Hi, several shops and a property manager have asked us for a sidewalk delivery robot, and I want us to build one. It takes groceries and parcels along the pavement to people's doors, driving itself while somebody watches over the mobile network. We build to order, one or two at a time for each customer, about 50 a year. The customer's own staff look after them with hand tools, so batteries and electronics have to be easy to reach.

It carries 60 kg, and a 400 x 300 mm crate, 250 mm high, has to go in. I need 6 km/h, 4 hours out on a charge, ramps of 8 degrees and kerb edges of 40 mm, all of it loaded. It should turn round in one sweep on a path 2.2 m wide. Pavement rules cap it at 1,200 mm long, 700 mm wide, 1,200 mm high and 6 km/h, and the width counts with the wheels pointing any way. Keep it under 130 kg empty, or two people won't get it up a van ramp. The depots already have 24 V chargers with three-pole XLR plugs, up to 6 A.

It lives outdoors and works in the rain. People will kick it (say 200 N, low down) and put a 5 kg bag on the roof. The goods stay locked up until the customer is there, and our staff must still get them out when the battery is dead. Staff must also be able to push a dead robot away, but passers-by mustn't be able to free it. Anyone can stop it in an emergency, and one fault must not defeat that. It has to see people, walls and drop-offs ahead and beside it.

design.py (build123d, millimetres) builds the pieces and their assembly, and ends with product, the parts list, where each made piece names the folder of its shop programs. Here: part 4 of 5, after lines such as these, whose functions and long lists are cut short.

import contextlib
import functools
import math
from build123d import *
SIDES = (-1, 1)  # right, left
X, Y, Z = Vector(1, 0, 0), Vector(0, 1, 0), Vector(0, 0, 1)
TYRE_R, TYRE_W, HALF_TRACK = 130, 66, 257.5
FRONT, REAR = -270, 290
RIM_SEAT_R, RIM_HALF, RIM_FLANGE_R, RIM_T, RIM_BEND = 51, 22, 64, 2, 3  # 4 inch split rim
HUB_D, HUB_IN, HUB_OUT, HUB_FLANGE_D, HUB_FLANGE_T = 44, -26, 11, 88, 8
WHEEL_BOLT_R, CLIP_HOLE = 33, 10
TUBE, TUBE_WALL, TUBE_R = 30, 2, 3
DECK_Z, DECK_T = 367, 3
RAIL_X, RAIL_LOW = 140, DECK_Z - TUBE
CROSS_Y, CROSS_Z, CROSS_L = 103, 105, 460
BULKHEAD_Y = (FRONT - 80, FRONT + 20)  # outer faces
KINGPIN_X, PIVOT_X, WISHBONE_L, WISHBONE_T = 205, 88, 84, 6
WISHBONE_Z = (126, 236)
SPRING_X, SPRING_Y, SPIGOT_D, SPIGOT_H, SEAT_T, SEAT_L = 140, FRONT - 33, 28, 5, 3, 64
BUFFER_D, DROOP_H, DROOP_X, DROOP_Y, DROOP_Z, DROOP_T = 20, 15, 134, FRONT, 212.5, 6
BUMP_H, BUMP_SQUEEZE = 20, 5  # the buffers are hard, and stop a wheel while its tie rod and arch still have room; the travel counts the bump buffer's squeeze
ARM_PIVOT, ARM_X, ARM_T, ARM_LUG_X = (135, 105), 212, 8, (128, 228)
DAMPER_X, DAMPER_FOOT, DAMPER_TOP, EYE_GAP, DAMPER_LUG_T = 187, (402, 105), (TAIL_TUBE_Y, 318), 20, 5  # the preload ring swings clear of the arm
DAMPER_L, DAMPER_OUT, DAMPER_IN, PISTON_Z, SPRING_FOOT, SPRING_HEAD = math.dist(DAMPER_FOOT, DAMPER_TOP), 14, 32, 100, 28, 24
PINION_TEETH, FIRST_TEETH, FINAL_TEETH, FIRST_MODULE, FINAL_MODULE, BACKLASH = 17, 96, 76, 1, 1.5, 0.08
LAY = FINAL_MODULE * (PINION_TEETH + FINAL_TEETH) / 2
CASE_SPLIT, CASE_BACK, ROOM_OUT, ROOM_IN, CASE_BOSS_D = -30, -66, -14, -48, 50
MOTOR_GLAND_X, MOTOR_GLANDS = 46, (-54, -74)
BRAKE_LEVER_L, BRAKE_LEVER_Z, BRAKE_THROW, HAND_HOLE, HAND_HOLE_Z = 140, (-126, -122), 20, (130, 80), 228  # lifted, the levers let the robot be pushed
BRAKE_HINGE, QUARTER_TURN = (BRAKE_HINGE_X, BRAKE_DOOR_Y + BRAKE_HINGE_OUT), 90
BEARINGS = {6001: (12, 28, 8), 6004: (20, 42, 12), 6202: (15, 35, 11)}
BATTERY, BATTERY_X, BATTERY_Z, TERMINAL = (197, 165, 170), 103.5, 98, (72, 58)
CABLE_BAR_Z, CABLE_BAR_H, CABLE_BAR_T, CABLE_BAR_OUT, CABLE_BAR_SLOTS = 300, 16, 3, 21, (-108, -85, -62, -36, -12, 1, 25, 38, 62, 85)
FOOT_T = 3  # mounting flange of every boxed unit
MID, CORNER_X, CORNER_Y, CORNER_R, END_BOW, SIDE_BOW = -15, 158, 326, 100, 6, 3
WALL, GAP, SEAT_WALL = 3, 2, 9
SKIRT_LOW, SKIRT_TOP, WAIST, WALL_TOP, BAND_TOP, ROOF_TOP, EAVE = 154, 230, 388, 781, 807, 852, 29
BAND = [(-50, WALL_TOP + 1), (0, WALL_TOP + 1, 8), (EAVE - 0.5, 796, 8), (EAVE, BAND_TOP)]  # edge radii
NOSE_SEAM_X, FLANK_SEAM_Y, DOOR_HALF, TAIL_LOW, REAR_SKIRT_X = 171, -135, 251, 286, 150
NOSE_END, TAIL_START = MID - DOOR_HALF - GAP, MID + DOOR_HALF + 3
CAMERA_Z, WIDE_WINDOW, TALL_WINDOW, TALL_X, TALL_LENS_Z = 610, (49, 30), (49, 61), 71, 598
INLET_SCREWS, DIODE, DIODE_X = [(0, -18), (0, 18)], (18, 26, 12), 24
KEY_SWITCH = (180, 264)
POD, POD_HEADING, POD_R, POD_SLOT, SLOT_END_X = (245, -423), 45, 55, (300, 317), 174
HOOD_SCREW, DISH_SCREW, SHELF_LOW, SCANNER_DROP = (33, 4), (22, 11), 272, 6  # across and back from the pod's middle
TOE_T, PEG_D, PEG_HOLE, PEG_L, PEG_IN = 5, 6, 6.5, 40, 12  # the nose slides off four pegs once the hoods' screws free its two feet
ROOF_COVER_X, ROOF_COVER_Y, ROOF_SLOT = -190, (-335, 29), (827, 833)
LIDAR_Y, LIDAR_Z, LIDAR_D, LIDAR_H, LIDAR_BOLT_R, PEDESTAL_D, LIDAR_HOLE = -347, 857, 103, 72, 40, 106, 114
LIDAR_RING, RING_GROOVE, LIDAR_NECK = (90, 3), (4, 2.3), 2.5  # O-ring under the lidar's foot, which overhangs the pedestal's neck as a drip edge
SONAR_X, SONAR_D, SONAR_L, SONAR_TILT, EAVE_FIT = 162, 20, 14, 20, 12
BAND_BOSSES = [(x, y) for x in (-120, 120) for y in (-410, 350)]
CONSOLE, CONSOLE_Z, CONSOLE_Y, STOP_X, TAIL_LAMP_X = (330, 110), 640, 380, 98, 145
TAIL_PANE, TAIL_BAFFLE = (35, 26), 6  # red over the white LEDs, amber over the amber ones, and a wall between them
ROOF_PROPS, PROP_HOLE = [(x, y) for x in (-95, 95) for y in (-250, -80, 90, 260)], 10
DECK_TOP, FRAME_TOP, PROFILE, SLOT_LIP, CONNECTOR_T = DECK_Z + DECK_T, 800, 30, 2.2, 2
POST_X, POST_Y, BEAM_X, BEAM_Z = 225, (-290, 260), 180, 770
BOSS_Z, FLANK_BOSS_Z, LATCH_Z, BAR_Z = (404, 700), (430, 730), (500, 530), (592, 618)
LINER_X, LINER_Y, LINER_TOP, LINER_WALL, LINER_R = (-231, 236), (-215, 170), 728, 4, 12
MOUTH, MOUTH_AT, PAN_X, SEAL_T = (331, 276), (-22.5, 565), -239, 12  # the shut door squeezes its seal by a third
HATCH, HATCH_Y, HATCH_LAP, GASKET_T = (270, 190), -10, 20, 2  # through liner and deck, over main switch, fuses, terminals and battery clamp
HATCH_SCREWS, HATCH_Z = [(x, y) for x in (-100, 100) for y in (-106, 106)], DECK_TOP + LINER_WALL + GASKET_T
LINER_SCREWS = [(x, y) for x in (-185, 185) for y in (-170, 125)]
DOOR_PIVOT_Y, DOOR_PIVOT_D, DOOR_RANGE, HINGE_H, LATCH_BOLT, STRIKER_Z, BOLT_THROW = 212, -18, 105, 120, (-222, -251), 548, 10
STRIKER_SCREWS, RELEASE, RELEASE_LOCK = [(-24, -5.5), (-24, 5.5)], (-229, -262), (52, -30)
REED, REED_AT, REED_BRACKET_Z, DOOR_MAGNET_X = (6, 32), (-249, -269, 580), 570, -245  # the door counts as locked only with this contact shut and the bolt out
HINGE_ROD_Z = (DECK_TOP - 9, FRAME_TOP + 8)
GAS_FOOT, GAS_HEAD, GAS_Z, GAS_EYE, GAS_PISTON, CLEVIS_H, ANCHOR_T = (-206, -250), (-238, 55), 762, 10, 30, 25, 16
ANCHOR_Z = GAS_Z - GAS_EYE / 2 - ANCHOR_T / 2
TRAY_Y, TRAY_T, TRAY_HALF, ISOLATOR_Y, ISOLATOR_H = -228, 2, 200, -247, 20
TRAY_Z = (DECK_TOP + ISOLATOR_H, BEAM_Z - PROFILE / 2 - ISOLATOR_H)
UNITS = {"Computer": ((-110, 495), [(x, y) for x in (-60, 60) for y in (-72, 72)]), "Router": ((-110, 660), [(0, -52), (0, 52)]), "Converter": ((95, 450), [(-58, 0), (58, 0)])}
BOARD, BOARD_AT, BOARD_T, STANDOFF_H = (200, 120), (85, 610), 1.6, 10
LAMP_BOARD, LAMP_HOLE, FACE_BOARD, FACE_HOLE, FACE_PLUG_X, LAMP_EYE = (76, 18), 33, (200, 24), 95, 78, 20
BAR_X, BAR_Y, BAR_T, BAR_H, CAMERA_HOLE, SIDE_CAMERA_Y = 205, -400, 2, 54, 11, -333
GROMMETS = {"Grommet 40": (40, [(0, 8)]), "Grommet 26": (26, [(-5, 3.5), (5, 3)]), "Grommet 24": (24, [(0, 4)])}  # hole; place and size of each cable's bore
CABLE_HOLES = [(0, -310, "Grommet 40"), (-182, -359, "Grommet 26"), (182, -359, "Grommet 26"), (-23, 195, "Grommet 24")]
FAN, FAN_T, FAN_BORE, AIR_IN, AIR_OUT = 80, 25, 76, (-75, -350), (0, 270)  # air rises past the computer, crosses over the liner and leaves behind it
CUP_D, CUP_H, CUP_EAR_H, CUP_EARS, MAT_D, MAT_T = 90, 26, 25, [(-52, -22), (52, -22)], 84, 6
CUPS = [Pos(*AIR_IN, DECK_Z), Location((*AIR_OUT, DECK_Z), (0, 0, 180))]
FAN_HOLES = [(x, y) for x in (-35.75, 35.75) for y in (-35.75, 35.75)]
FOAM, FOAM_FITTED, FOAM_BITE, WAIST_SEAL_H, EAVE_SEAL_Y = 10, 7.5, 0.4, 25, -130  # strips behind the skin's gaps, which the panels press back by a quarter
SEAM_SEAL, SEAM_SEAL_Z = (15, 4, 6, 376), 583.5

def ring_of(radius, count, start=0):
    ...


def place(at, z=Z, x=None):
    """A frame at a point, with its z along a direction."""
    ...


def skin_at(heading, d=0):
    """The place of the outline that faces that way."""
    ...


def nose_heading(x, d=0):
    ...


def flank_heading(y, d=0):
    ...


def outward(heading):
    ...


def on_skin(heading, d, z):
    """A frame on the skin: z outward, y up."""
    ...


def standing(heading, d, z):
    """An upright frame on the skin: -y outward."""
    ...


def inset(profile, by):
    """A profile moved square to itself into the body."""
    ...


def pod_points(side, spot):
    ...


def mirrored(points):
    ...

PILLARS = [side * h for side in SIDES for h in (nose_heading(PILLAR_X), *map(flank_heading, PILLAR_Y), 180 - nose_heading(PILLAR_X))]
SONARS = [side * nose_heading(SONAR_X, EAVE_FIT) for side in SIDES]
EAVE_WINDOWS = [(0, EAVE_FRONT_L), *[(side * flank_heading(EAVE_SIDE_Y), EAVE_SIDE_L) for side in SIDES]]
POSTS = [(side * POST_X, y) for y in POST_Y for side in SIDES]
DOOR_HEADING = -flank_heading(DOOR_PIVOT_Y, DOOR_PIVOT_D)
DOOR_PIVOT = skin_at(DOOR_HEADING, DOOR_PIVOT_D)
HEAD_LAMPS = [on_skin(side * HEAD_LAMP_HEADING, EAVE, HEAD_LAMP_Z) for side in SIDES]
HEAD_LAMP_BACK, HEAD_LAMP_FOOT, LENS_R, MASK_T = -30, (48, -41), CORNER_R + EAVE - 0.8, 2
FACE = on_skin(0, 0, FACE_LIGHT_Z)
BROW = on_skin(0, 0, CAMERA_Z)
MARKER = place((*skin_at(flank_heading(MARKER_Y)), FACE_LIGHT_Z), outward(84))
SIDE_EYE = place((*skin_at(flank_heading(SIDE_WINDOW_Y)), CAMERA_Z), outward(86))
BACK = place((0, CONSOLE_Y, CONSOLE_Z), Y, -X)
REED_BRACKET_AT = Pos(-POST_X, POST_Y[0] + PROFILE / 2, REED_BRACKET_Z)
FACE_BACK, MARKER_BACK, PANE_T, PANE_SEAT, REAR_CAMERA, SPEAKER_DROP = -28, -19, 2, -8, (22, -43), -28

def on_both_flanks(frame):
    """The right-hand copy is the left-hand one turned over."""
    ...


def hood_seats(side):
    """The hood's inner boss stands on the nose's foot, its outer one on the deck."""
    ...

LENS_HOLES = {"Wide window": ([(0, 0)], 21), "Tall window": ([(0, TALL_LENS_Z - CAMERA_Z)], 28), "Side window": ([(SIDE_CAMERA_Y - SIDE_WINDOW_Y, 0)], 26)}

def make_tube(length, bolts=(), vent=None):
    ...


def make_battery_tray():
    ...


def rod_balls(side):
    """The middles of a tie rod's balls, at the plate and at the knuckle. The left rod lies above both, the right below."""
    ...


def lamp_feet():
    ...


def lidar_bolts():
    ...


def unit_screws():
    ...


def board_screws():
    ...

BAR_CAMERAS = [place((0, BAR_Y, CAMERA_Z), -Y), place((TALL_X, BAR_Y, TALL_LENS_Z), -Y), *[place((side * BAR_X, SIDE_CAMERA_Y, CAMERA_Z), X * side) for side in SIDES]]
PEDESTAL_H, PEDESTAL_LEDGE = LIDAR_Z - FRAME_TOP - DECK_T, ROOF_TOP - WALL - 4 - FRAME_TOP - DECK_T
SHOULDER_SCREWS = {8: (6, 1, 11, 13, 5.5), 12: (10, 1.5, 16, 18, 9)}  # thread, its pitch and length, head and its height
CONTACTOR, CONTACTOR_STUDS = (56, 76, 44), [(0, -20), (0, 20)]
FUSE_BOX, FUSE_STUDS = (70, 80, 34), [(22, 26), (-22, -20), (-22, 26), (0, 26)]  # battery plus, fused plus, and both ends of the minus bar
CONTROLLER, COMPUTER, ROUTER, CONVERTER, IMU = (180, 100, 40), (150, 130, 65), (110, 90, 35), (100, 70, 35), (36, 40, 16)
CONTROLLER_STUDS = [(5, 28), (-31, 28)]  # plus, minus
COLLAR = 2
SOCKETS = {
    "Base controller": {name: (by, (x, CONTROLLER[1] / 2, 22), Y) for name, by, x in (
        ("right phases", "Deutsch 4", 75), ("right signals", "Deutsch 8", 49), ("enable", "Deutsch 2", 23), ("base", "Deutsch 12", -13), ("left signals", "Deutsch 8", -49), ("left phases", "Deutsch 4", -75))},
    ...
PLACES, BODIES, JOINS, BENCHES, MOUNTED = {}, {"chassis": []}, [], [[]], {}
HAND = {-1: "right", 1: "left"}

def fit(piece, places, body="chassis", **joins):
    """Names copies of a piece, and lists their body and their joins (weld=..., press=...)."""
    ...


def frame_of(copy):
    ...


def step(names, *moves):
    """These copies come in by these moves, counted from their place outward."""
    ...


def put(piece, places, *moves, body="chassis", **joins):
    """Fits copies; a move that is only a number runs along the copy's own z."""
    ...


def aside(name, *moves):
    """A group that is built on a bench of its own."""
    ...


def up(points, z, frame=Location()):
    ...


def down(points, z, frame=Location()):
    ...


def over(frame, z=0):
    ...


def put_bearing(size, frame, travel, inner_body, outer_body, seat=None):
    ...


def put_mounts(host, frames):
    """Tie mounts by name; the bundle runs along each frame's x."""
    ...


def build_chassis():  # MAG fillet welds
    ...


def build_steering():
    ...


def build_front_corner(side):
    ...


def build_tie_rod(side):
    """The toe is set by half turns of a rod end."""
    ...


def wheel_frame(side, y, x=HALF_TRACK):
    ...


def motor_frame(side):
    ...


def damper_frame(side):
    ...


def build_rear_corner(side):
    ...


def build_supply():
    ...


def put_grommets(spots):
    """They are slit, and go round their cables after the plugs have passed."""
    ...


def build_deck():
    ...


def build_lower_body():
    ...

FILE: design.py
KEY_AT = on_skin(-flank_heading(KEY_SWITCH[0]), 0, KEY_SWITCH[1])
TRAY_AT = place((0, TRAY_Y, 0), -Y)
LATCH_AT = Pos(*LATCH_BOLT, STRIKER_Z)
GAS_AT = place((*GAS_FOOT, GAS_Z), Vector(GAS_HEAD) - Vector(GAS_FOOT))


def put_camera(frame, *moves):
    put("Camera", frame, *moves)
    put("Cap screw M3x6", down([(-CAMERA_HOLE, -CAMERA_HOLE), (CAMERA_HOLE, CAMERA_HOLE)], -BAR_T, frame), 12, Z * 120)


def put_lamp(frame, piece="Lamp board", hole=LAMP_HOLE):
    put(piece, frame * Pos(0, 0, -BOARD_T), -15, Z * 400)
    put("Tapping screw 2.9x9.5", down(mirrored([(hole, 0)]), -BOARD_T, frame), 15, Z * 400)


def post_screws(x, y, way, heights, *further, length=40):
    put(f"Flange screw M5x{length}, thread lock", [place(Vector(x, y, z) + way * PROFILE / 2, way) for z in heights], 50, *further)


def put_boss(piece, frame, insert_way, *moves):
    with aside(f"{piece.lower()} {len(PLACES.get(piece, [])) + 1}", *moves):
        boss = put(piece, frame, 10)
        put("Insert M5", frame * place((0, 0, 0), insert_way), 40, press=boss)  # melted in
    return boss[0]


def build_electronics():
    feet = mirrored([(BEAM_X, ISOLATOR_Y)])
    with aside("electronics", Y * -110, Z * 30, Y * -190):
        tray = put("Electronics tray", TRAY_AT, 10)
        put("Clinch nut M4", down(unit_screws(), -TRAY_T, TRAY_AT), 20, press=tray)
        put("Standoff", up(board_screws(), -TRAY_T, TRAY_AT), -20, press=tray)
        put_mounts(tray, {"tray": place((5, TRAY_Y, 470), -Y, Z), "fan": place((-20, TRAY_Y, 520), -Y, Z)})
        for z, way in zip(TRAY_Z, (-Z, Z)):
            put("Isolator", [place((x, y, z), way) for x, y in feet], 20)
            put("Button screw M5x8", [place(Vector(x, y, z) - way * TRAY_T, -way) for x, y in feet], 12, Y * -40)
        for unit, (at, spots) in UNITS.items():
            put(unit, TRAY_AT * Pos(*at), 90)
            put("Cap screw M4x8, thread lock", up(spots, FOOT_T, TRAY_AT * Pos(*at)), 90)
        put("Interface board", TRAY_AT * Pos(*BOARD_AT, STANDOFF_H - TRAY_T), 90)
        put("Cap screw M3x6", up(board_screws(), STANDOFF_H - TRAY_T + BOARD_T, TRAY_AT), 90)
    for x, y in feet:
        put("Button screw M5x8", place((x, y, DECK_Z), -Z), 12, X * x)
    put("Flange screw M5x35, thread lock", up(feet, BEAM_Z + PROFILE / 2), 60)
    put("Fan", Pos(*AIR_IN, DECK_TOP), 30, Y * -170)
    put("Cap screw M4x30, thread lock", up(FAN_HOLES, FAN_T, Pos(*AIR_IN, DECK_TOP)), 40, Y * -170)
    put_grommets(CABLE_HOLES[:3])
    for way, drop, cup in zip(("inlet", "outlet"), (3, 35), CUPS):
        with aside(f"{way} filter", Z * -drop, Plane(cup).y_dir * -190):
            put("Filter cup", cup, 10)
            put("Filter mat", cup * Pos(0, 0, -MAT_T), 20)
        put("Thumb screw M4x30", down(CUP_EARS, -CUP_EAR_H, cup), 37, Plane(cup).y_dir * -170)


def build_hold():
    with aside("camera bar", Y * -220):
        bar = put("Camera bar", Location(), 10)
        put("Clinch nut M5", [place((x, POST_Y[0] - PROFILE / 2 - BAR_T, z), -Y) for x, z in mirrored([(POST_X, z) for z in BAR_Z])], 110, press=bar)
        for frame in BAR_CAMERAS:
            put_camera(frame, 60)
    for side in SIDES:
        post_screws(side * POST_X, POST_Y[0], Y, BAR_Z, length=35)
    step(fit("Door latch", LATCH_AT) + fit("Door latch bolt", LATCH_AT, "door bolt"), X * -110)
    put("Gas spring anchor", Pos(*GAS_FOOT, ANCHOR_Z - ANCHOR_T / 2), Y * 3, X * -90)
    put("Door contact", place(REED_AT, X), -60, glue=[put_boss("Reed bracket", REED_BRACKET_AT, -Y, Y * 3, X * -90)])
    post_screws(-POST_X, POST_Y[0], -Y, (*LATCH_Z, REED_BRACKET_Z, ANCHOR_Z))
    bosses = [put_boss("Flank boss", Location((POST_X, y + way * PROFILE / 2, z), (90 - 90 * way, 0, 0)), -Y, X * 70) for y, way in zip(POST_Y, (1, -1)) for z in FLANK_BOSS_Z]
    for y, way in zip(POST_Y, (-Y, Y)):
        post_screws(POST_X, y, way, FLANK_BOSS_Z)
    put("Side panel", Location((0, 2 * MID, 0), (0, 0, 180)), X * 110, glue=bosses)
    put_grommets(CABLE_HOLES[3:])


def build_door():
    put("Cargo liner", Location(), WAIST_SEAL_H + 0.5, X * -560)
    put("Flange screw M5x10, thread lock", up(LINER_SCREWS, DECK_TOP + LINER_WALL), 100, X * -520)
    with aside("hatch", Z * 100, X * -460):
        put("Hatch gasket", Pos(0, HATCH_Y, HATCH_Z - GASKET_T), -10, glue=put("Battery hatch", Pos(0, HATCH_Y, HATCH_Z), 10))
    put("Flange screw M5x16", up(HATCH_SCREWS, DECK_T, Pos(0, HATCH_Y, HATCH_Z)), 100, X * -460)
    with aside("door", Z * 29, X * -110):
        skin = put("Side panel", Location(), 10, body="door")
        with aside("door rail", X * 60):
            rail = put("Door rail", Location(), 10, body="door", glue=skin)
            step(fit("Gas spring", GAS_AT, "gas spring") + fit("Gas spring rod", GAS_AT, "gas spring rod"), X * 60)
            put("Shoulder screw 8x25", Pos(*GAS_HEAD, GAS_Z + CLEVIS_H / 2), 60, body="door")
            put("Lock nut M6", down([GAS_HEAD], GAS_Z - CLEVIS_H / 2), 30, body="door")
        inner = put("Door inner skin", Location(), X * 1, Z * -20, X * 90, body="door", glue=skin)
        put("Door seal", place((PAN_X - 0.3, *MOUTH_AT), X), 70, body="door", glue=inner)  # drawn unsqueezed, reaching into skin and liner
        striker = put("Striker block", LATCH_AT, X * 80, body="door", glue=skin)
        put("Magnet", place((DOOR_MAGNET_X, LATCH_BOLT[1] - 11, REED_AT[2]), Y), -30, body="door", glue=striker)
        put("Striker", LATCH_AT, X * 80, body="door")
        put("Tapping screw 3.9x13", down(STRIKER_SCREWS, 0, LATCH_AT), 180, body="door")
        hinge = put("Hinge block", standing(DOOR_HEADING, DOOR_PIVOT_D, DECK_TOP + 1), X * 80, body="door", glue=skin)
        put("Hinge rod", Pos(*DOOR_PIVOT, HINGE_ROD_Z[0]), 460, body="door", glue=hinge + rail)
    put("Shoulder screw 8x10, thread lock", Pos(*GAS_FOOT, GAS_Z + GAS_EYE / 2), 70)
    put("Seam seal", standing(-flank_heading(MID + DOOR_HALF - 0.5), -WALL, WAIST + 1.5 + SEAM_SEAL[3] / 2) * Rot(0, 180, 0), X, Z * 420, body="door", glue=skin)  # its bead shuts behind the tail


def boss_frames(side, y):
    return [place((side * POST_X, y + math.copysign(PROFILE / 2, y), z), Z * side * (MID - y), X * side) for z in BOSS_Z]


def seam_frame(side, y, turn):
    return standing(side * flank_heading(y), -WALL, SEAM_SEAL_Z) * Rot(0, turn, 0)


def build_tail():
    bosses = []
    for side in SIDES:
        bosses += [put_boss("Panel boss", frame, Y, X * side * 60) for frame in boss_frames(side, POST_Y[1])]
        post_screws(side * POST_X, POST_Y[1], -Y, BOSS_Z, Y * -60, X * (-300 - side * POST_X))
    with aside("tail", Y * 220):
        tail = put("Upper tail", Location(), 10, glue=bosses)
        with aside("console", Y * -200):
            console = put("Rear console", BACK, 10, glue=tail)
            put_camera(BACK * Pos(0, *REAR_CAMERA), 3, Z * -50, Y * -60)
            put("Lens port", BACK * Pos(0, REAR_CAMERA[0]), 50, glue=console)
            put("Speaker", over(BACK * Pos(0, SPEAKER_DROP), -WALL), 60, glue=console)
            put("Release lock", BACK * Pos(*RELEASE_LOCK), 80)
            put("Key switch nut", over(BACK * Pos(*RELEASE_LOCK), -WALL), 60)
            for side in SIDES:
                for lens, way in (("Tail lens", 1), ("Turn lens", -1)):
                    put(lens, BACK * Location((side * TAIL_LAMP_X, way * (TAIL_PANE[0] + GAP) / 2, 0), (0, 0, 90)), 50, glue=console)
                put_lamp(BACK * Location((side * TAIL_LAMP_X, 0, -SEAT_WALL), (0, 0, 90)))
                put("Stop button", BACK * Pos(side * STOP_X, 0), 80)
                put("Stop button nut", over(BACK * Pos(side * STOP_X, 0), -WALL), 60)
    put("Seam seal", seam_frame(1, TAIL_START + 1, 180), -X, Z * 420, glue=tail)


def build_nose():
    """Last of the skins on and first off: four screws from below free both hoods and the nose, and with that the whole electronics bay."""
    with aside("nose", Y * -260):
        nose = put("Upper nose", Location(), 10)
        box = put("Light box", FACE, -200, glue=put("Face diffuser", FACE, -200, glue=nose))
        put_lamp(FACE * Pos(0, 0, FACE_BACK), "Face board", FACE_HOLE)
        put_mounts(nose, {"nose": place((*skin_at(nose_heading(135), -WALL - 0.05), 520), -outward(nose_heading(135)))})
        put_mounts(box, {f"light box {k}": over(FACE * Pos(x, 27), FACE_BACK) for k, x in enumerate((40, -75), 1)})
        with aside("front windows", Y * 200):
            bezel = put("Front bezel", BROW, 10, glue=nose)
            put("Wide window", BROW * Pos(0, 0, PANE_SEAT), 20, glue=bezel)
            put("Tall window", BROW * Pos(TALL_X, 0, PANE_SEAT), 20, glue=bezel)
            put("Lens port", down([(0, 0), (TALL_X, TALL_LENS_Z - CAMERA_Z)], PANE_SEAT - 2, BROW), 20, glue=bezel)
        for (side, hand), marker, eye in zip(HAND.items(), on_both_flanks(MARKER), on_both_flanks(SIDE_EYE)):
            with aside(f"{hand} marker", X * side * -50, Y * 140):
                put("Marker lens", marker * Pos(0, 0, PANE_SEAT), 20, glue=put("Marker holder", marker, 10, glue=nose))
                put_lamp(marker * Location((0, 0, MARKER_BACK), (0, 0, 90)))
            with aside(f"{hand} window", X * side * -50, Y * 140):
                bezel = put("Side bezel", eye, 10, glue=nose)
                put("Side window", eye * Pos(0, 0, PANE_SEAT), 20, glue=bezel)
                put("Lens port", down(LENS_HOLES["Side window"][0], PANE_SEAT - 2, eye), 20, glue=bezel)
        for side, hand in HAND.items():
            put(f"Nose foot {hand}", Location(), outward(side * POD_HEADING) * 40, glue=nose)
            bosses = put("Nose boss", boss_frames(side, POST_Y[0]), X * -side, Y * 80, glue=nose)
            put("Dowel 6x40", [frame * place((0, -PEG_IN, 0), Y) for frame in boss_frames(side, POST_Y[0])], 70, glue=bosses)
            put("Seam seal", seam_frame(side, NOSE_END - 2, 90 - 90 * side), X * -side, Y * 40, glue=nose)
    for side, hand in HAND.items():
        with aside(f"{hand} hood", outward(side * POD_HEADING) * 130):
            hood = put(f"Pod hood {hand}", Location(), 10)
            put("Insert M5", [place(at, -Z) for at in hood_seats(side)], 90, press=hood)  # melted in
        put("Security screw M5x16", down(pod_points(side, HOOD_SCREW), DECK_Z), 330)


ANTENNA_AT = Pos(-215, -150, FRAME_TOP + DECK_T)


def band_height(d, depth):
    """Of the band's slope, that far under its outer face."""
    (d0, z0, _), (d1, z1, _) = inset(BAND, depth)[1:3]
    return z0 + (z1 - z0) * (d - d0) / (d1 - d0)


def eave_pane(heading, d=EAVE_FIT + 2):
    slope = math.degrees(math.atan(band_height(1, 0) - band_height(0, 0)))
    return standing(heading, d, band_height(d, WALL)) * Rot(-slope, 0, 0) * Pos(0, 0, 0.2)


def sonar_frame(heading):
    """It looks ahead of the pod's hood."""
    return standing(heading, EAVE_FIT, band_height(EAVE_FIT, WALL / 2)) * Rot(-SONAR_TILT, 0, 0) * Pos(0, 0, -8)


def build_roof():
    top = FRAME_TOP + DECK_T
    with aside("roof base", Z * 50):
        plate = put("Roof plate", Pos(0, 0, FRAME_TOP), 10)
        put("Door bush", place((*DOOR_PIVOT, FRAME_TOP), -Z), 20, press=plate)
        put_mounts(plate, {"roof": place((0, -256, top), Z, -Y), **{f"roof {hand}": place((side * 150, -345, top), Z, outward(side * 45)) for side, hand in HAND.items()},
                           "ground": place((0, -60, top), Z, Y), "ground front": place((78, -360, top), Z, -Y),
                           **{f"ground {hand}": place((side * 130, 35, top), Z, outward(side * 125)) for side, hand in HAND.items()}})
        put("Lidar seal", Pos(0, LIDAR_Y, top + PEDESTAL_LEDGE), 30, glue=put("Lidar pedestal", Pos(0, LIDAR_Y, top), 40))  # the cap squeezes it by a third; drawn unsqueezed
        put("Lidar O-ring", Pos(0, LIDAR_Y, LIDAR_Z - RING_GROOVE[1] + LIDAR_RING[1] / 2), 20)
        step(fit("Lidar", Pos(0, LIDAR_Y, LIDAR_Z)) + fit("Lidar window", Pos(0, LIDAR_Y, LIDAR_Z)), Z * 20)
        put("Cap screw M4x65", down(lidar_bolts(), FRAME_TOP), 80)
        for hand, frame in zip(HAND.values(), HEAD_LAMPS):
            with aside(f"{hand} head lamp", Z * 140):
                housing = put("Head lamp housing", frame, 10)
                board = frame * Location((0, 0, HEAD_LAMP_BACK + SEAT_WALL), (0, 0, 180 * (hand == "left")))
                put("Lamp board", board, 40)
                put("Lamp mask", board * Pos(0, 0, BOARD_T), 40)
                put("Tapping screw 2.9x9.5", up(mirrored([(LAMP_HOLE, 0)]), BOARD_T + MASK_T, board), 40)
                put("Head lamp lens", frame * place((0, 0, -CORNER_R - EAVE), Y, Z), Z * 40, glue=housing)
        put("Tapping screw 3.9x13", down(lamp_feet(), FRAME_TOP), 30)
        bosses = put("Band boss", up(BAND_BOSSES, BAND[0][1] + WALL), -40)
        put("Tapping screw 3.9x13", up(BAND_BOSSES, top), 150)
        with aside("roof band", Z * -40):  # the head lamps centre it
            band = put("Roof band", Location(), 10, glue=bosses)
            put("Gutter strip", Location(), 40, glue=band)
            for heading in SONARS:
                put("Sonar", sonar_frame(heading), -40, glue=put("Sonar collar", sonar_frame(heading), -40, glue=band))
            for heading, _ in EAVE_WINDOWS:  # the black panes pass infrared
                pane = put("Side eave window" if heading else "Front eave window", eave_pane(heading), Z * 40, glue=band)
                put("Ground sensor", eave_pane(heading, EAVE_FIT + 1) * Pos(0, 0, PANE_T), 40, glue=pane)
            put("Eave seal", Location(), -20, glue=band)
        put("Front roof seal", Location(), 140, glue=plate)
        put("Rear roof seal", Location(), 140, glue=plate)
    put("Button screw M8x20, thread lock", up(POSTS, top), 160)
    put("Antenna", ANTENNA_AT, 140, glue=plate)
    props = put("Roof prop", up(ROOF_PROPS, top), 140)
    pillars = put("Roof pillar", [standing(h, EAVE_FIT, top) for h in PILLARS], 140)
    put("Tapping screw 3.9x13", [over(standing(h, EAVE_FIT, FRAME_TOP)) for h in PILLARS], 60)
    covered = [pillar for pillar, (x, y) in zip(pillars, map(skin_at, PILLARS)) if x < ROOF_COVER_X and ROOF_COVER_Y[0] < y < ROOF_COVER_Y[1]]
    with aside("roof cap", Z * 140):
        cap = put("Roof cap", Location(), 10, glue=props + [pillar for pillar in pillars if pillar not in covered])
        put("Antenna cover", Location(), Z * -4, X * 8, Z * -60, glue=cap + covered)
        put("Lidar collar", Pos(0, LIDAR_Y, ROOF_TOP), 20, glue=cap)


def build_wheel(side, y):
    hand, at, driven = HAND[side], wheel_frame(side, y), y == REAR
    body = f"{hand} {'rear' if driven else 'front'} wheel"
    axle = body if driven else f"{hand} knuckle"
    with aside(body, X * side * 110):
        hub = put("Rear hub" if driven else "Front hub", at, 10, body=body)
        if not driven:
            put_bearing(6202, at * Pos(0, 0, HUB_IN), -30, axle, body, hub)
            put("Hub spacer", at * Pos(0, 0, HUB_IN + BEARINGS[6202][2]), 50, body=axle)
            put_bearing(6202, over(at, HUB_OUT), -30, axle, body, hub)
        rim = put("Rim half", over(at * Rot(0, 0, 90)), -50, body=body)
        put("Tyre", at, 70, body=body)  # the four screws squeeze its foot between the flanges; drawn unsqueezed
        rim += put("Rim half", at, 50, body=body)
        put("Cap screw M8x12, thread lock", up(ring_of(WHEEL_BOLT_R, 4, 45), RIM_T, at), 60, body=body)
    put("Axle nut", at * Pos(0, 0, HUB_OUT), 60, body=axle)
    put("Wheel cover", at, 70, body=body, snap=rim)


def build_robot():
    build_chassis()
    build_supply()
    build_steering()
    for side in SIDES:
        build_front_corner(side)
        build_tie_rod(side)
        build_rear_corner(side)
    build_deck()
    build_electronics()
    build_lower_body()
    build_hold()
    build_tail()
    build_door()
    build_roof()
    build_nose()
    for y in (FRONT, REAR):
        for side in SIDES:
            build_wheel(side, y)


def copies(piece, solid):
    return [at * solid for at in PLACES[piece]]


# ---------------------------------------------------------------- wiring
# Rails
#   24 V battery   two 12.8 V 60 Ah LiFePO4 in series, to the main switch in the fuse box; the charge socket joins there behind 10 A and a diode, so its contacts are dead
#   24 V drives    50 A slow fuse, contactor, base controller: 35 A without end, 95 A for seconds; its 10 A fused output feeds the steering servo
#   24 V keyed     7.5 A fuse, switched in the base controller by the key, to the converter
#   12 V, 10 A     converter, to the computer (5 A) and the interface board, with fuses of 2 A each for router, lidar and scanners, 1.5 A each for lamps and lock, 1 A each for fan and logic, 0.5 A for the coil
#   5 V, 3.3 V     made on the interface board, for sonars, ground sensors, amplifier and its controller; cameras and inertial unit take 5 V from USB
# Loads
#   drive motors, brakes, encoders   base controller, 2 x 50 A peak   harnesses "Phases" and "Brake and encoder"; it won't drive while a lever is lifted
#   steering servo and its encoder   its own driver, on CAN           "Base"
#   charger's inhibit pin            interface board J2: no driving while it is plugged in   "Base", "Charge lead"
#   lidar, scanners, router          interface board J4, Ethernet to the router   "Sensor supply", "Ethernet"
#   cameras, inertial unit           computer   "USB"
#   face light, markers   J5, "Nose";   head lamps, sonars   J6, "Roof";   tail lamps, speaker   J7, "Tail";   lock, bolt sensor and door contact   J8, "Lock"
#   fan   J10, "Fan";   ground sensors   J11, "Ground sensors"
# Emergency stop: either channel stops the drives and drops the brakes, and the computer compares them
#   1   first contacts of both buttons, in the plus of the contactor's coil; the board reads that and the mirror contact   J7, J2   "Tail", "Base"
#   2   second contacts, in the base controller's enable loop, by a way of its own   "Enable"
# Under the deck every plug is sealed and latched: Deutsch DT with reduced seals and blanked spare ways, DTP for the phases, or Superseal

# Free lengths between plugs and holds, in the order of each harness's runs
FREE_LENGTHS = {
    "Battery link": [105],
    "Battery plus": [110],
    "Battery minus": [205],
    "Fused plus": [125],
    "Drive plus": [80, 165],
    "Drive minus": [80, 150],
    "Phases right": [34, 150],
    "Brake and encoder right": [33, 150],
    "Phases left": [34, 150],
    "Brake and encoder left": [33, 150],
    "Base": [33, 170, 67, 108, 90, 265, 110, 180, 210, 135, 150, 145, 185, 60, 285, 27],
    "Key lead": [110],
    "Charge lead": [90, 57, 90],
    "Computer supply": [230],
    "Board supply": [140],
    "Computer bus": [210],
    "Ethernet computer": [225],
    "USB inertial unit": [230],
    "Fan": [120, 165],
    "Lock": [240, 110, 155, 135, 120],
    "USB wide camera": [170],
    "USB tall camera": [210],
    "USB right camera": [105],
    "USB left camera": [280],
    "USB rear camera": [330, 135, 135, 135, 285],
    "Ethernet right scanner": [120, 120, 115, 85],
    "Ethernet left scanner": [210, 135, 110, 125, 120, 115, 85],
    "Ethernet lidar": [265],
    "Sensor supply": [140, 145, 215, 105, 120, 130, 55, 265, 155, 220, 105, 120, 135, 55],
    "Aerial GNSS": [245],
    "Aerial LTE": [280],
    "Nose": [385, 180, 125, 115, 120, 205],
    "Roof": [245, 190, 110, 130, 190, 110, 130],
    "Ground sensors": [210, 190, 230, 140, 180, 185, 180, 185],
    "Enable": [34, 95, 170, 165, 130, 180, 300, 145, 200],
    "Tail": [195, 135, 135, 135, 100, 145, 180, 205, 255, 225, 180],
}
BASE_DONE, FRAME_DONE = "Shoulder screw 12x20, thread lock-2", "Side panel-1"
MOTOR_AMPS, SERVO_AMPS, KEYED_AMPS = 14, 7, 5


def numbers(vector):
    return [round(v, 2) for v in vector]


def end(on, by, frame, at, out=Z, **more):
    """A wire end, given in the coordinates of its piece."""
    mouth = Plane(frame * place(at, out))
    return {"on": on, "by": by, "at": numbers(mouth.origin), "out": numbers(mouth.z_dir), "row": numbers(mouth.x_dir), **more}


def plug(copy, name, **more):
    by, at, out = SOCKETS[copy.rsplit("-", 1)[0]][name]
    return end(copy, by, frame_of(copy), Vector(at) + out * COLLAR, out, **more)


def lead(copy, at, out, by="lead", **more):
    return end(copy, by, frame_of(copy), at, out, **more)


def ring(copy, stud, z, out):
    return {**lead(copy, (*stud, z + 4), out, "ring M6"), "row": numbers(Plane(frame_of(copy)).z_dir)}


def header(ref, board="Interface board-1", **more):
    return {"board": board, "ref": ref, **more}


def tie(copy, at, along):
    return {"tie": copy, "at": list(at), "along": list(along)}


def mount(name, height=8, **more):
    frame = Plane(frame_of(MOUNTED[name]))
    return {**tie(MOUNTED[name], numbers(frame.origin + frame.z_dir * height), numbers(frame.x_dir)), **more}


def on_bar(x):
    return tie("Cable bar-1", (x, CROSS_Y + TUBE / 2 + CABLE_BAR_OUT + 5, CABLE_BAR_Z), Z)


def in_grommet(copy, k=0):
    x = GROMMETS[copy.rsplit("-", 1)[0]][1][k][0]
    return {"by": copy, "at": numbers((frame_of(copy) * Pos(x, 0, DECK_T / 2)).position), "along": list(Z), "after": copy}


def inline(on, by, at, out, first, second):
    """Both halves of a plug pair, for the ends named first and second."""
    return end(on, by, Location(), at, out, mates=second), end(on, by, Location(), at, -out, mates=first)


def harness(name, after, ends, runs, holds=None, cover=None, **conductors):
    lengths, laid = iter(FREE_LENGTHS.get(name, [])), []
    for run in runs:
        via = [item for spot in run[:-1] for item in ((spot, next(lengths, 0)) if isinstance(spot, str) else (list(spot),))] + run[-1:]
        laid.append({"via": via, "cover": cover} if cover else via)
    return {"name": name, "after": after, "ends": ends, "holds": holds or {}, "runs": laid, **conductors}


def line(name, after, first, *way, **more):
    """A harness with two ends, a and b; way lists its points and holds, then the far end."""
    holds = {f"t{k}": spot for k, spot in enumerate(way[:-1]) if isinstance(spot, dict)}
    return harness(name, after, {"a": first, "b": way[-1]}, [["a", *[f"t{k}" if f"t{k}" in holds else spot for k, spot in enumerate(way[:-1])], "b"]], holds, **more)


def ready_made(kind, d, **more):
    return [{"kind": kind, "d": d, "from": "a", "to": "b", **more}]


def pin_to_pin(size, amps, *cores, a="a", b="b", start=1):
    """Wires (net, colour) from pin start of a onward, to pin 1 of b onward."""
    return [[net, f"{a}.{start + k}", f"{b}.{k + 1}", f"{size} {colour}", amps] for k, (net, colour) in enumerate(cores)]


def twisted_pair(a, b, start, to, *cores):
    return {"kind": "2x0.5 twisted pair flex", "d": 3.6, "from": a, "to": b, "cores": [[net, str(start + k), str(to + k), colour, 0.05] for k, (net, colour) in enumerate(cores)]}


def lamp_wires(lamp, start, white, turn):
    return pin_to_pin("AWG26", 0.1, ("LAMPS>+12V", "red"), (f"{white}>WHITE", "white"), (f"{turn}>AMBER", "orange"), a="board", b=lamp, start=start)

def base_harnesses():
    pole = lambda k, side, out: ring(f"Battery-{k}", (side * TERMINAL[0], TERMINAL[1]), BATTERY[2], out)
    fuse = lambda k, out: ring("Fuse box-1", FUSE_STUDS[k], FUSE_BOX[2], out)
    relay = lambda k, out: ring("Contactor-1", CONTACTOR_STUDS[k], CONTACTOR[2], out)
    drives = 2 * MOTOR_AMPS + SERVO_AMPS
    heavy = lambda net, colour, amps=drives + KEYED_AMPS: pin_to_pin("10 mm2 silicone", amps, (net, colour))
    clamped = "Lock nut M6-2"
    plus, minus = (ring("Base controller-1", stud, CONTROLLER[2], Y) for stud in CONTROLLER_STUDS)
    yield line("Battery link", clamped, pole(1, 1, Y), (0, 100, 278), pole(2, -1, Y), wires=heavy("MIDDLE", "blue"))
    yield line("Battery plus", clamped, pole(2, 1, (-2, -1, 0)), fuse(0, (2, 1, 0)), wires=heavy("+24V", "red"))
    yield line("Battery minus", clamped, pole(1, -1, (5, -1, 0)), (-60, 40, 298), fuse(2, (-1, 1, 0)), wires=heavy("GND", "black"))
    yield line("Fused plus", clamped, fuse(1, -Y), (-11, -92, 320), relay(0, -Y), wires=heavy("FUSED", "red", drives))
    yield line("Drive plus", clamped, plus, on_bar(plus["at"][0]), (-18, 112, 330), relay(1, Y), wires=heavy("DRIVES", "red", drives))
    yield line("Drive minus", clamped, minus, on_bar(minus["at"][0]), (35, 112, 328), fuse(3, Y), wires=heavy("GND", "black"))
    for k, (side, hand) in enumerate(HAND.items(), 1):
        phases, signals = plug("Base controller-1", f"{hand} phases", amps=25, mm2=4), plug("Base controller-1", f"{hand} signals")  # DTP has size 12 contacts
        yield line(f"Phases {hand}", BASE_DONE, phases, on_bar(phases["at"][0]), (side * 84, 183, 343), lead(f"Drive motor-{k}", (MOTOR_GLAND_X, 0, MOTOR_GLANDS[0]), X),
                   wires=pin_to_pin("2.5 mm2 silicone", MOTOR_AMPS, ("U", "yellow"), ("V", "green"), ("W", "blue")))
        yield line(f"Brake and encoder {hand}", BASE_DONE, signals, on_bar(signals["at"][0]), (side * 60, 183, 343), lead(f"Drive motor-{k}", (MOTOR_GLAND_X, 0, MOTOR_GLANDS[1]), X), cover="braid",
                   wires=pin_to_pin("0.5 mm2 flex", 0.4, ("BRAKE+", "brown"), ("BRAKE-", "grey"), ("+5V", "red"), ("GND", "black")),
                   cables=[twisted_pair("a", "b", 5, 5, ("CLOCK+", "white"), ("CLOCK-", "blue")), twisted_pair("a", "b", 7, 7, ("DATA+", "yellow"), ("DATA-", "green"))])
    can, later = (("CANH", "yellow"), ("CANL", "green")), {"after": "@electronics"}
    key, key_lead = inline("Strut-3", "Superseal 2", (-RAIL_X, CROSS_Y + TUBE / 2 + 9, 255), X, "Base.key", "Key lead.a")
    charger, charge_lead = inline("Front bulkhead-1", "Deutsch 3", (0, BULKHEAD_Y[0] - 10, 266), X, "Base.charger", "Charge lead.a")
    keyed, charge, base = (("KEY_OUT", "violet"), ("KEY_IN", "grey")), (("CHARGE", "red"), ("GND", "black")), plug("Base controller-1", "base")
    yield harness("Base", BASE_DONE,
                  {"controller": base, "fuses": plug("Fuse box-1", "small"), "coil": plug("Contactor-1", "coil"), "servo": plug("Steering servo-1", "bus"),
                   "key": key, "charger": charger, "converter": plug("Converter-1", "in", **later), "board": header("J2", **later)},
                  [["controller", "bar"], ["bar", (45, 138, 348), (100, 112, 350), "r1"], ["r1", "r2"], ["r2", (88, -28, 360), "fuses"], ["r2", "r3"], ["r3", (40, -140, 345), (-45, -122, 312), "coil"], ["r3", "r4"],
                   ["r3", (85, -135, 330), (38, -150, 300), "servo"], ["r4", (55, -255, 335), (15, -302, 335), "deck"], ["deck", (3, -280, 415), "tray"],
                   ["tray", (30, -275, 510), (62, -300, 475), "converter"], ["tray", (45, -280, 545), "board"],
                   ["bar", (-15, 135, 350), (-75, 132, 347), "k1"], ["k1", "key"], ["r4", (60, -252, 347), (60, -345, 318), (78, -362, 288), "c1"], ["c1", "charger"]],
                  {**{f"r{k}": mount(f"rail {k}", 10) for k in (1, 2, 3, 4)}, "bar": on_bar(base["at"][0]), "deck": in_grommet("Grommet 40-1"), "tray": mount("tray", **later),
                   "k1": on_bar(-97) | {"along": list(-Z)}, "c1": mount("charger", 10)}, "braid",
                  wires=pin_to_pin("1 mm2", KEYED_AMPS, ("AUX", "red"), a="controller", b="fuses")  # it returns by "Drive minus", the controller's only minus
                  + pin_to_pin("0.5 mm2", 0.1, *keyed, a="controller", b="key", start=3)
                  + pin_to_pin("1 mm2", KEYED_AMPS, ("KEYED", "orange"), ("GND", "black"), a="controller", b="converter", start=5)
                  + pin_to_pin("1 mm2", SERVO_AMPS, ("STEERING", "brown"), ("GND", "black"), a="controller", b="servo", start=7)
                  + pin_to_pin("0.5 mm2", 0.25, ("COIL+", "white"), ("COIL", "blue"), ("MIRROR", "pink"), ("GND", "black"), a="board", b="coil")
                  + pin_to_pin("1.5 mm2", 6, *charge, a="fuses", b="charger", start=3)
                  + [["INHIBIT", "board.5", "charger.3", "0.5 mm2 grey", 0.01]],
                  cables=[twisted_pair("controller", "servo", 9, 3, *can), twisted_pair("controller", "board", 11, 6, *can)])
    yield line("Key lead", "@right flank", key_lead, (-200, 135, 256), (-222, 172, 264), lead("Key switch-1", (0, 0, -24), -Z), wires=pin_to_pin("0.5 mm2", 0.1, *keyed), cover="sleeve")
    yield harness("Charge lead", "@lower nose", {"a": charge_lead, "socket": lead("Charge socket-1", (0, 0, -34), -Z), "diode": lead("Charge diode-1", (0, 0, DIODE[2]), Z)},
                  [["a", (-62, -363, 245), "y"], ["y", (-8, -378, 214), "socket"], ["y", (10, -374, 220), "diode"]], {"y": {"at": [-35, -370, 222], "along": list(X)}}, "sleeve",
                  wires=[["CHARGE", "a.1", "diode.1", "1.5 mm2 red", 6], ["INLET", "diode.2", "socket.1", "1.5 mm2 orange", 6],
                         ["GND", "a.2", "socket.2", "1.5 mm2 black", 6], ["INHIBIT", "a.3", "socket.3", "0.5 mm2 grey", 0.01]])


def on_post(side, z, along, y=0, row=0):
    return tie(f"Post-{2 * row + SIDES.index(side) + 1}", (side * (POST_X - PROFILE / 2 - 3), POST_Y[row] + y, z), along)


def under_beam(x, along, y=0, row=0):
    return tie(f"Cross beam-{row + 1}", (x, POST_Y[row] + y, BEAM_Z - PROFILE / 2 - 4), along)


def over_hold(side, z):
    return [tie(f"Long beam-{SIDES.index(side) + 1}", (side * (BEAM_X - PROFILE / 2 - 4), y, BEAM_Z + z), Y) for y in range(-200, 200, 130)]


def upper_harnesses():
    supply = lambda size, amps, net="+12V", **ends: pin_to_pin(size, amps, (net, "red"), ("GND", "black"), **ends)
    usb, ethernet = ready_made("USB cable", 3.5, amps=0.3), ready_made("Cat6 slim patch cable", 3.8)
    computer, router = (functools.partial(plug, f"{unit}-1") for unit in ("Computer", "Router"))
    yield line("Computer supply", "@electronics", plug("Converter-1", "computer"), (70, -325, 478), (-35, -338, 508), computer("supply"), wires=supply("1.5 mm2", 5), cover="twisted")
    yield line("Board supply", "@electronics", plug("Converter-1", "board"), (122, -300, 495), (108, -280, 555), header("J1"), wires=supply("1 mm2", 4), cover="twisted")
    yield line("Computer bus", "@electronics", header("J3"), (0, -300, 560), (-70, -345, 520), computer("bus"), wires=pin_to_pin("AWG24", 0.05, ("CANH", "yellow"), ("CANL", "green"), ("GND", "black")), cover="twisted")
    yield line("Ethernet computer", "@electronics", router("computer"), (-128, -335, 625), (-158, -370, 545), computer("network"), cables=ethernet)
    yield line("USB inertial unit", "@electronics", computer("inertial"), (-105, -355, 500), (5, -365, 455), plug("Inertial unit-1", "usb"), cables=usb)
    yield line("Fan", "@electronics", header("J10"), (-14, -268, 580), mount("fan"), (-24, -262, 450), (-42, -286, 408), lead("Fan-1", (30, FAN / 2, 20), Y), wires=supply("AWG24", 0.25, "FAN"), cover="twisted")
    yield harness("Lock", "Door contact-1", {"board": header("J8"), "latch": lead("Door latch-1", (0, -4, -60), -Z), "door": lead("Door contact-1", (0, 0, REED[1]), Z)},
                  [["board", (28, -280, 540), (-8, -280, 410), "t1"], ["t1", "t2"], ["t2", (-200, -266, 410), "latch"], ["t2", (-192, -275, 410), "t3"], ["t3", (-198, -269, 565), "door"]],
                  {"t1": mount("lock 1"), "t2": mount("lock 2"), "t3": tie("Post-1", (PROFILE / 2 + 4 - POST_X, POST_Y[0] + PROFILE / 2, 478), Z)}, "braid",
                  wires=pin_to_pin("AWG24", 0.8, ("LOCK+", "red"), ("LOCK", "blue"), ("BOLT", "white"), ("GND", "black"), a="board", b="latch")
                  + pin_to_pin("AWG24", 0.01, ("DOOR", "green"), ("GND", "black"), a="board", b="door", start=5))
    for k, (name, way) in enumerate({"wide": [(-95, -345, 560), (-25, -355, 602)], "tall": [(-60, -348, 550), (45, -355, 590)],
                                     "right": [(-160, -345, 565), (-158, -340, 598)], "left": [(-30, -342, 550), (110, -333, 600)]}.items(), 1):
        yield line(f"USB {name} camera", "@camera bar", computer(name), *way, plug(f"Camera-{k}", "usb"), cables=usb)
    yield line("USB rear camera", FRAME_DONE, computer("rear"), (-150, -350, 590), (-180, -300, 700), (-158, -250, 750), *over_hold(-1, -6), (-130, 232, 735), (-25, 280, 668), plug("Camera-5", "usb"), cables=usb)

    def to_scanner(side, x):
        k = SIDES.index(side) + 1
        return [(side * 186 + x / 2, -334 + x, 410), in_grommet(f"Grommet 26-{k}", x > 0), plug(f"Planar scanner-{k}", "supply") if x > 0 else lead(f"Planar scanner-{k}", (x, 25, -24), Y)]

    yield line("Ethernet right scanner", "@electronics", router("right"), (-172, -312, 615), on_post(-1, 560, -Z, -7), on_post(-1, 445, -Z, -7), *to_scanner(-1, -8), cables=ethernet)
    yield line("Ethernet left scanner", "@electronics", router("left"), (-85, -322, 680), (-40, -305, 742), under_beam(20, X, -7), under_beam(150, X, -7), *[on_post(1, z, -Z, -7) for z in (680, 560, 445)], *to_scanner(1, -8), cables=ethernet)
    yield line("Ethernet lidar", FRAME_DONE, router("lidar"), (-55, -325, 665), (-14, -345, 760), plug("Lidar-1", "network"), cables=ethernet)
    (right_way, right_grommet, right), (left_way, left_grommet, left) = (to_scanner(side, 8) for side in SIDES)
    yield harness("Sensor supply", "@electronics", {"board": header("J4"), "router": router("supply"), "lidar": plug("Lidar-1", "supply"), "right": right, "left": left},
                  [["board", (-15, -290, 665), (-65, -298, 683), "router"], ["board", (20, -282, 700), "l1"], ["l1", (185, -283, 745), "l2"], ["l2", "l3"], ["l3", "l4"], ["l4", left_way, "l5"], ["l5", "left"],
                   ["board", (12, -310, 700), (12, -345, 770), "lidar"], ["board", (-5, -282, 700), "r1"], ["r1", (-185, -283, 745), "r2"], ["r2", "r3"], ["r3", "r4"], ["r4", right_way, "r5"], ["r5", "right"]],
                  {f"{hand[0]}{k}": hold for side, hand in HAND.items() for k, hold in enumerate((under_beam(side * 70, X * side, 7), *[on_post(side, z, -Z, 9) for z in (670, 570, 455)]), 1)}
                  | {"r5": right_grommet, "l5": left_grommet},
                  wires=[[net, f"board.{k + 1 + 4 * j}", f"{load}.{j + 1}", f"AWG22 {colour}", amps]
                         for k, (load, rail, amps) in enumerate((("router", "ROUTER", 0.7), ("lidar", "LIDAR", 0.9), ("right", "SCANNERS", 0.35), ("left", "SCANNERS", 0.35)))
                         for j, (net, colour) in enumerate(((rail, "red"), ("GND", "black")))])
    for name, y in (("GNSS", -10), ("LTE", 10)):
        yield line(f"Aerial {name}", FRAME_DONE, router(name), (-140 + y, -298, 708), (-140 + y, -255, 752), (-135 + y, -195, 775), (-140 + y, -160 + y, 805), lead("Antenna-1", (35, y, 9), X, after="Antenna-1"), cables=ready_made("coax RG174", 2.8))
    lamp, later = lambda k, **more: header("J1", f"Lamp board-{k}", **more), {"after": "@roof base"}
    # It goes with the nose; its loop lets a hand reach the plug on the interface board
    yield harness("Nose", "Lamp board-6", {"board": header("J5", after="@nose"), "face": header("J1", "Face board-1"), "right": lamp(5), "left": lamp(6)},
                  [["board", (160, -280, 550), (165, -300, 435), (160, -345, 405), (165, -385, 475), "t1"], ["t1", (180, -395, 505), (195, -350, 460), "left"], ["t1", (90, -395, 490), "face"],
                   ["t1", (95, -412, 500), "t2"], ["t2", "t3"], ["t3", (-185, -350, 455), "right"]],
                  {"t1": mount("nose"), "t2": mount("light box 1"), "t3": mount("light box 2")}, "braid",
                  wires=pin_to_pin("AWG26", 0.14, ("LAMPS>+12V", "red"), ("FACE", "white"), a="board", b="face") + lamp_wires("right", 3, "MARKER", "TURN_R") + lamp_wires("left", 6, "MARKER", "TURN_L"))
    sonar = lambda hand, start: pin_to_pin("AWG26", 0.03, ("+5V", "red"), (f"PING_{hand}", "yellow"), (f"ECHO_{hand}", "green"), ("GND", "black"), a="board", b=f"sonar{hand}", start=start)
    yield harness("Roof", FRAME_DONE, {"board": header("J6"), "right": lamp(3, **later), "left": lamp(4, **later), "sonarR": plug("Sonar-1", "plug", **later), "sonarL": plug("Sonar-2", "plug", **later)},
                  [["board", (55, -275, 690), (45, -268, 745), (20, -215, 790), "t1"],
                   *[run for side, hand in HAND.items() for run in (["t1", (side * 70, -292, 812), f"t{hand}"], [f"t{hand}", hand], [f"t{hand}", (side * 175, -410, 822), f"sonar{hand[0].upper()}"])]],
                  {"t1": mount("roof", **later), "tright": mount("roof right", **later), "tleft": mount("roof left", **later)}, "braid",
                  wires=lamp_wires("right", 1, "HEAD", "TURN_R") + lamp_wires("left", 4, "HEAD", "TURN_L") + sonar("R", 7) + sonar("L", 11))
    eyes = ("front", "right", "left")
    yield harness("Ground sensors", FRAME_DONE, {"board": header("J11"), **{eye: plug(f"Ground sensor-{k}", "plug", **later) for k, eye in enumerate(eyes, 1)}},
                  [["board", (135, -290, 690), (85, -268, 745), "y"], ["y", (20, -130, 808), "rear"], ["y", (62, -200, 825), (66, -270, 826), "tfront"], ["tfront", (40, -425, 824), "front"],
                   *[run for side, hand in HAND.items() for run in (["rear", f"t{hand}"], [f"t{hand}", (side * 240, 118, 826), hand])]],
                  {"y": {"at": [62, -225, 785], "along": [0, 0.9, 0.45]}, "rear": mount("ground", **later), **{f"t{eye}": mount(f"ground {eye}", **later) for eye in eyes}}, "braid",
                  wires=[wire for k, eye in enumerate(eyes) for wire in pin_to_pin("AWG26", 0.07, ("+5V", "red"), (f"RANGE_{eye[0].upper()}", "blue"), ("GND", "black"), a="board", b=eye, start=3 * k + 1)])
    stop = lambda k, y=5: lead(f"Stop button-{k}", (0, y, -38), -Z, "spade 2.8", pitch=8)
    framed = {"after": FRAME_DONE}
    enable = plug("Base controller-1", "enable")
    yield harness("Enable", BASE_DONE, {"controller": enable, "stopL": stop(1, -5), "stopR": stop(2, -5)},
                  [["controller", "bar"], ["bar", "deck"], ["deck", (20, 208, 405), "floor"], ["floor", (195, 256, 405), "p1"], ["p1", "p2"], ["p2", (165, 272, 640), "stopL"],
                   ["p2", (190, 267, 735), "x1"], ["x1", "x2"], ["x2", (-120, 275, 700), (-112, 292, 640), "stopR"]],
                  {"bar": on_bar(enable["at"][0]), "deck": in_grommet("Grommet 24-1"), "floor": mount("enable", **framed), **{f"p{k}": on_post(1, z, Z, row=1) | framed for k, z in ((1, 465), (2, 590))},
                   "x1": under_beam(70, -X, 8, row=1) | framed, "x2": under_beam(-70, -X, 8, row=1) | framed}, "yellow sleeve",
                  wires=[[net, a, b, "0.5 mm2 yellow", 0.02] for net, a, b in (("ENABLE_OUT", "controller.1", "stopL.1"), ("ENABLE", "stopL.2", "stopR.1"), ("ENABLE_IN", "stopR.2", "controller.2"))])
    yield harness("Tail", FRAME_DONE, {"board": header("J7"), "right": lamp(2), "left": lamp(1), "stopR": stop(2), "stopL": stop(1), "speaker": lead("Speaker-1", (0, 0, 18), Z, "spade 2.8", pitch=8)},
                  [["board", (125, -275, 690), (145, -266, 748), "t1"], ["t1", "t2"], ["t2", "t3"], ["t3", "t4"], ["t4", (150, 232, 750), "x1"], ["x1", "x2"],
                   ["x1", (70, 280, 690), "stopL"], ["x1", (90, 295, 720), (140, 325, 670), "left"], ["x2", (-70, 280, 690), (-20, 320, 625), "speaker"], ["x2", (-90, 295, 725), (-140, 325, 670), "right"], ["x2", (-85, 280, 690), "stopR"]],
                  {**{f"t{k}": hold for k, hold in enumerate(over_hold(1, -6), 1)}, "x1": under_beam(110, -X, row=1), "x2": under_beam(-30, -X, row=1)}, "braid",
                  wires=lamp_wires("right", 1, "TAIL", "TURN_R") + lamp_wires("left", 4, "TAIL", "TURN_L") + pin_to_pin("AWG24", 0.5, ("SPEAKER-", "black"), ("SPEAKER+", "grey"), a="board", b="speaker", start=8)
                  + [[net, a, b, "AWG22 yellow", 0.25] for net, a, b in (("STOP+", "board.7", "stopL.1"), ("STOP", "stopL.2", "stopR.1"), ("COIL+", "stopR.2", "board.10"))])


# ---------------------------------------------------------------- ranges, joints and the parts list

def wishbone_angle(lever, rise, face):
    """How far a wishbone lifts until its face, that far above its middle, meets a point."""
    return math.degrees(math.atan2(rise, lever) - math.asin(face / math.hypot(lever, rise)))


def arm_angle(damper_length):
    a, b = math.dist(ARM_PIVOT, DAMPER_FOOT), math.dist(ARM_PIVOT, DAMPER_TOP)
    corner = lambda c: math.degrees(math.acos((a * a + b * b - c * c) / (2 * a * b)))
    return round(corner(DAMPER_L) - corner(damper_length), 2)


FRONT_RANGE = [round(wishbone_angle(DROOP_X + BUFFER_D / 2 - PIVOT_X, DROOP_Z + DROOP_H - WISHBONE_Z[1], -WISHBONE_T / 2), 1),
               round(wishbone_angle(SPRING_X + BUFFER_D / 2 - PIVOT_X, RAIL_LOW - SEAT_L - BUMP_H + BUMP_SQUEEZE - WISHBONE_Z[1], WISHBONE_T / 2 + SPIGOT_H), 1)]
REAR_RANGE = [arm_angle(DAMPER_L + DAMPER_OUT), arm_angle(DAMPER_L - DAMPER_IN)]

# Without power, the key in the rear console draws the door's bolt through this Bowden cable
RELEASE_CABLE = [((*RELEASE, STRIKER_Z - 60), -Z), ((-222, -236, 445), (0.5, 0.8, -0.33)), ((-190, -220, 438), X), ((-145, -220, 485), Z), ((-165, -220, 720), Z),
                 ((-170, -192, 745), Y), ((-180, 190, 744), Y), ((-150, 245, 640), (0.55, 0.35, -0.76)), ((BACK * Pos(*RELEASE_LOCK, -24)).position, Y)]


def joint(name, on, at, axis, kind="hinge", **more):
    return {"name": name, "type": kind, "on": on, "moves": name, "at": list(at), "axis": list(axis), **more}


def running_gear(side):
    """Joints, loops, stops, gear pairs, springs and the drive of one side."""
    h, k, lift, damper = HAND[side], SIDES.index(side) + 1, Y * -side, damper_frame(side)
    (low, high), outer, drive = WISHBONE_Z, side * (PIVOT_X + WISHBONE_L), wheel_frame(side, REAR, ARM_X)
    along_damper = lambda z: list((damper * Pos(0, 0, z)).position)
    return {
        "joints": [joint(f"{h} lower wishbone", "chassis", (side * PIVOT_X, SPRING_Y, low), lift, range=FRONT_RANGE, holds_by="load"),  # the road moves each arm, and its spring carries it
                   joint(f"{h} upper wishbone", "chassis", (side * PIVOT_X, SPRING_Y, high), lift, range=FRONT_RANGE, holds_by="load"),
                   joint(f"{h} upright", f"{h} lower wishbone", (outer, FRONT - 20, low), lift),
                   joint(f"{h} knuckle", f"{h} upright", (side * KINGPIN_X, FRONT, TYRE_R), Z),
                   joint(f"{h} tie rod", "steering", rod_balls(side)[0], Z, "ball"),
                   joint(f"{h} front wheel", f"{h} knuckle", (side * HALF_TRACK, FRONT, TYRE_R), X),
                   joint(f"{h} trailing arm", "chassis", (side * sum(ARM_LUG_X) / 2, *ARM_PIVOT), X, range=REAR_RANGE, holds_by="load"),
                   joint(f"{h} damper", f"{h} trailing arm", along_damper(0), X),
                   joint(f"{h} damper rod", f"{h} damper", along_damper(PISTON_Z), Plane(damper).z_dir, "slide"),
                   joint(f"{h} rear wheel", f"{h} trailing arm", drive.position, X),
                   joint(f"{h} layshaft", f"{h} trailing arm", (drive * Pos(LAY, 0, CASE_SPLIT)).position, X),
                   joint(f"{h} rotor", f"{h} trailing arm", motor_frame(side).position, X),
                   joint(f"{h} brake lever", f"{h} trailing arm", (motor_frame(side) * Pos(0, 0, sum(BRAKE_LEVER_Z) / 2)).position, X, range=[0, BRAKE_THROW],
                         after={"brake lock": QUARTER_TURN, "brake door": QUARTER_TURN},
                         holds_by=[f"Drive motor-{k}", f"Brake lever-{k}"])],  # its cam rests in a notch at each end
        "loops": [{"between": [f"{h} upper wishbone", f"{h} upright"], "at": [outer, FRONT - 20, high], "axis": list(lift)},
                  {"between": [f"{h} tie rod", f"{h} knuckle"], "at": list(rod_balls(side)[1]), "axis": list(Z), "type": "ball"},
                  {"between": [f"{h} damper rod", "chassis"], "at": along_damper(DAMPER_L), "axis": list(X)}],
        "stops": [{"joint": f"{h} upper wishbone", "at": FRONT_RANGE[0], "between": [f"Wishbone web-{2 * k}", f"Droop buffer-{k}"]},
                  {"joint": f"{h} upper wishbone", "at": FRONT_RANGE[1], "between": [f"Spring spigot-{k}", f"Bump buffer-{k}"]},
                  *[{"joint": f"{h} trailing arm", "at": end, "between": [f"{way} rubber-{k}", f"Damper-{k}"]} for way, end in zip(("Rebound", "Bump"), REAR_RANGE)],
                  *[{"joint": f"{h} brake lever", "at": end, "between": [f"Brake lever-{k}", f"Drive motor-{k}"]} for end in (0, BRAKE_THROW)]],
        "couples": [{"follows": f"{h} layshaft", "drive": f"{h} rear wheel", "ratio": -FINAL_TEETH / PINION_TEETH, "between": [f"Layshaft-{k}", f"Final wheel-{k}"]},
                    {"follows": f"{h} rotor", "drive": f"{h} layshaft", "ratio": -FIRST_TEETH / PINION_TEETH, "between": [f"Motor pinion-{k}", f"First wheel-{k}"]}],
        "springs": [{"copy": f"Front spring-{k}", "from": ["chassis", [side * SPRING_X, SPRING_Y, RAIL_LOW - SEAT_T]], "to": [f"{h} upper wishbone", [side * SPRING_X, SPRING_Y, high + WISHBONE_T / 2]]},
                    {"copy": f"Rear spring-{k}", "from": [f"{h} damper", along_damper(SPRING_FOOT)], "to": [f"{h} damper rod", along_damper(DAMPER_L - SPRING_HEAD)]}],
        "drives": [{"joint": f"{h} rear wheel", "by": [f"Drive motor-{k}", f"Drive motor rotor-{k}"], "rated": 22.4, "peak": 65, "speed": 735, "brake": True}]}  # 0.92 N m x 25.2, less 4% in the gears


def made(material, finish, **more):
    return {"material": material, "finish": finish, **more}


def unit(name, finish, grams, **more):
    return {"bought": name, "finish": finish, "grams": grams, **more}


def thread(male, d, pitch, start, end):
    return {"male": male, "d": d, "pitch": pitch, "from": list(start), "to": list(end)}


def tapped(d, pitch, points, z0, z1):
    return [thread(False, d, pitch, (*q, z0), (*q, z1)) for q in points]


def studs(points, z):
    return [thread(True, 6, 1, (*q, z + 4), (*q, z + 15)) for q in points]


def shoulder_screw(d, length):
    male, pitch, reach = SHOULDER_SCREWS[d][:3]
    return unit(f"shoulder screw ISO 7379 {d}x{length}, M{male}, stainless", "stainless steel", round(d * d * (2.4 * d + length) / 160), material=STAINLESS, threads=[thread(True, male, pitch, (0, 0, -length), (0, 0, -length - reach))])


def foam(size, grams):
    return unit(f"self-adhesive closed-cell EPDM foam strip {size}", "black rubber", grams, material="foam")


def buffer(height, grams):
    return unit(f"polyurethane buffer {BUFFER_D} x {height}, 90 Shore A, with M6 stud", "black rubber", grams, material="rubber", threads=[thread(True, 6, 1, (0, 0, 0), (0, 0, -8))])


def hex_bolt(length):
    return unit(f"hexagon bolt ISO 4014 M8x{length} A2-70", "stainless steel", round(6 + 0.38 * length), material=STAINLESS, threads=[thread(True, 8, 1.25, (0, 0, 22 - length), (0, 0, -length))])


def flange_screw(length):
    return unit(f"flanged button screw ISO 7380-2 M5x{length}", "stainless steel", round(2 + 0.13 * length), material=STAINLESS, threads=[thread(True, 5, 0.8, (0, 0, 0), (0, 0, -length))])


STEEL, S355, GEAR_STEEL, STAINLESS = "mild steel S235", "structural steel S355", "case-hardening steel 16MnCr5", "stainless steel 304"
BILLET, SHEET, EXTRUDED = "aluminium 6061-T6", "aluminium 5052-H32", "aluminium 6063-T6"
WHITE, DARK, BLACK, OPAL, POWDER, ZINC = "#eceeea paint", "#2b3034 paint", "#111213 paint", "#aab0c4 plastic", "black paint", "zinc steel"
MOTOR_NAME = "brushless motor 24 V 300 W 3100 rpm with spring-applied brake 3 N m, latching release lever that breaks the coil circuit, encoder and cross-drilled shaft"
SERVO_NAME = "servo gearmotor 24 V 150 W 3000 rpm 250:1, 70 N m, peak 140, cycloidal output stage for shocks of 350, with absolute encoder and CAN driver"
LATCH_NAME = "motor-driven slam bolt 12 V 0.8 A, pull 50 N, with return spring, bolt sensor and a lever for a release cable"
CAM_LOCK_NAME = "weatherproof keyed cam lock 19 mm, quarter turn"
GAS_SPRING_NAME = "gas spring 8/18 with end damping, 532 long, stroke 230, 80 N"
DAMPER_NAME, ROD_END_NAME, LIDAR_NAME = "oil damper 232 long, stroke 46, with bump and rebound rubbers", "rod end ISO 12240-4 M8", "3D lidar, 32 lines, 12 V 10 W, Ethernet"

if __name__ == "__main__":
    build_robot()
    assembly = Compound(children=[
        *copies("Battery tray", make_battery_tray()),  # Battery tray
        *copies("Cross tube", make_tube(CROSS_L)),  # Cross tube
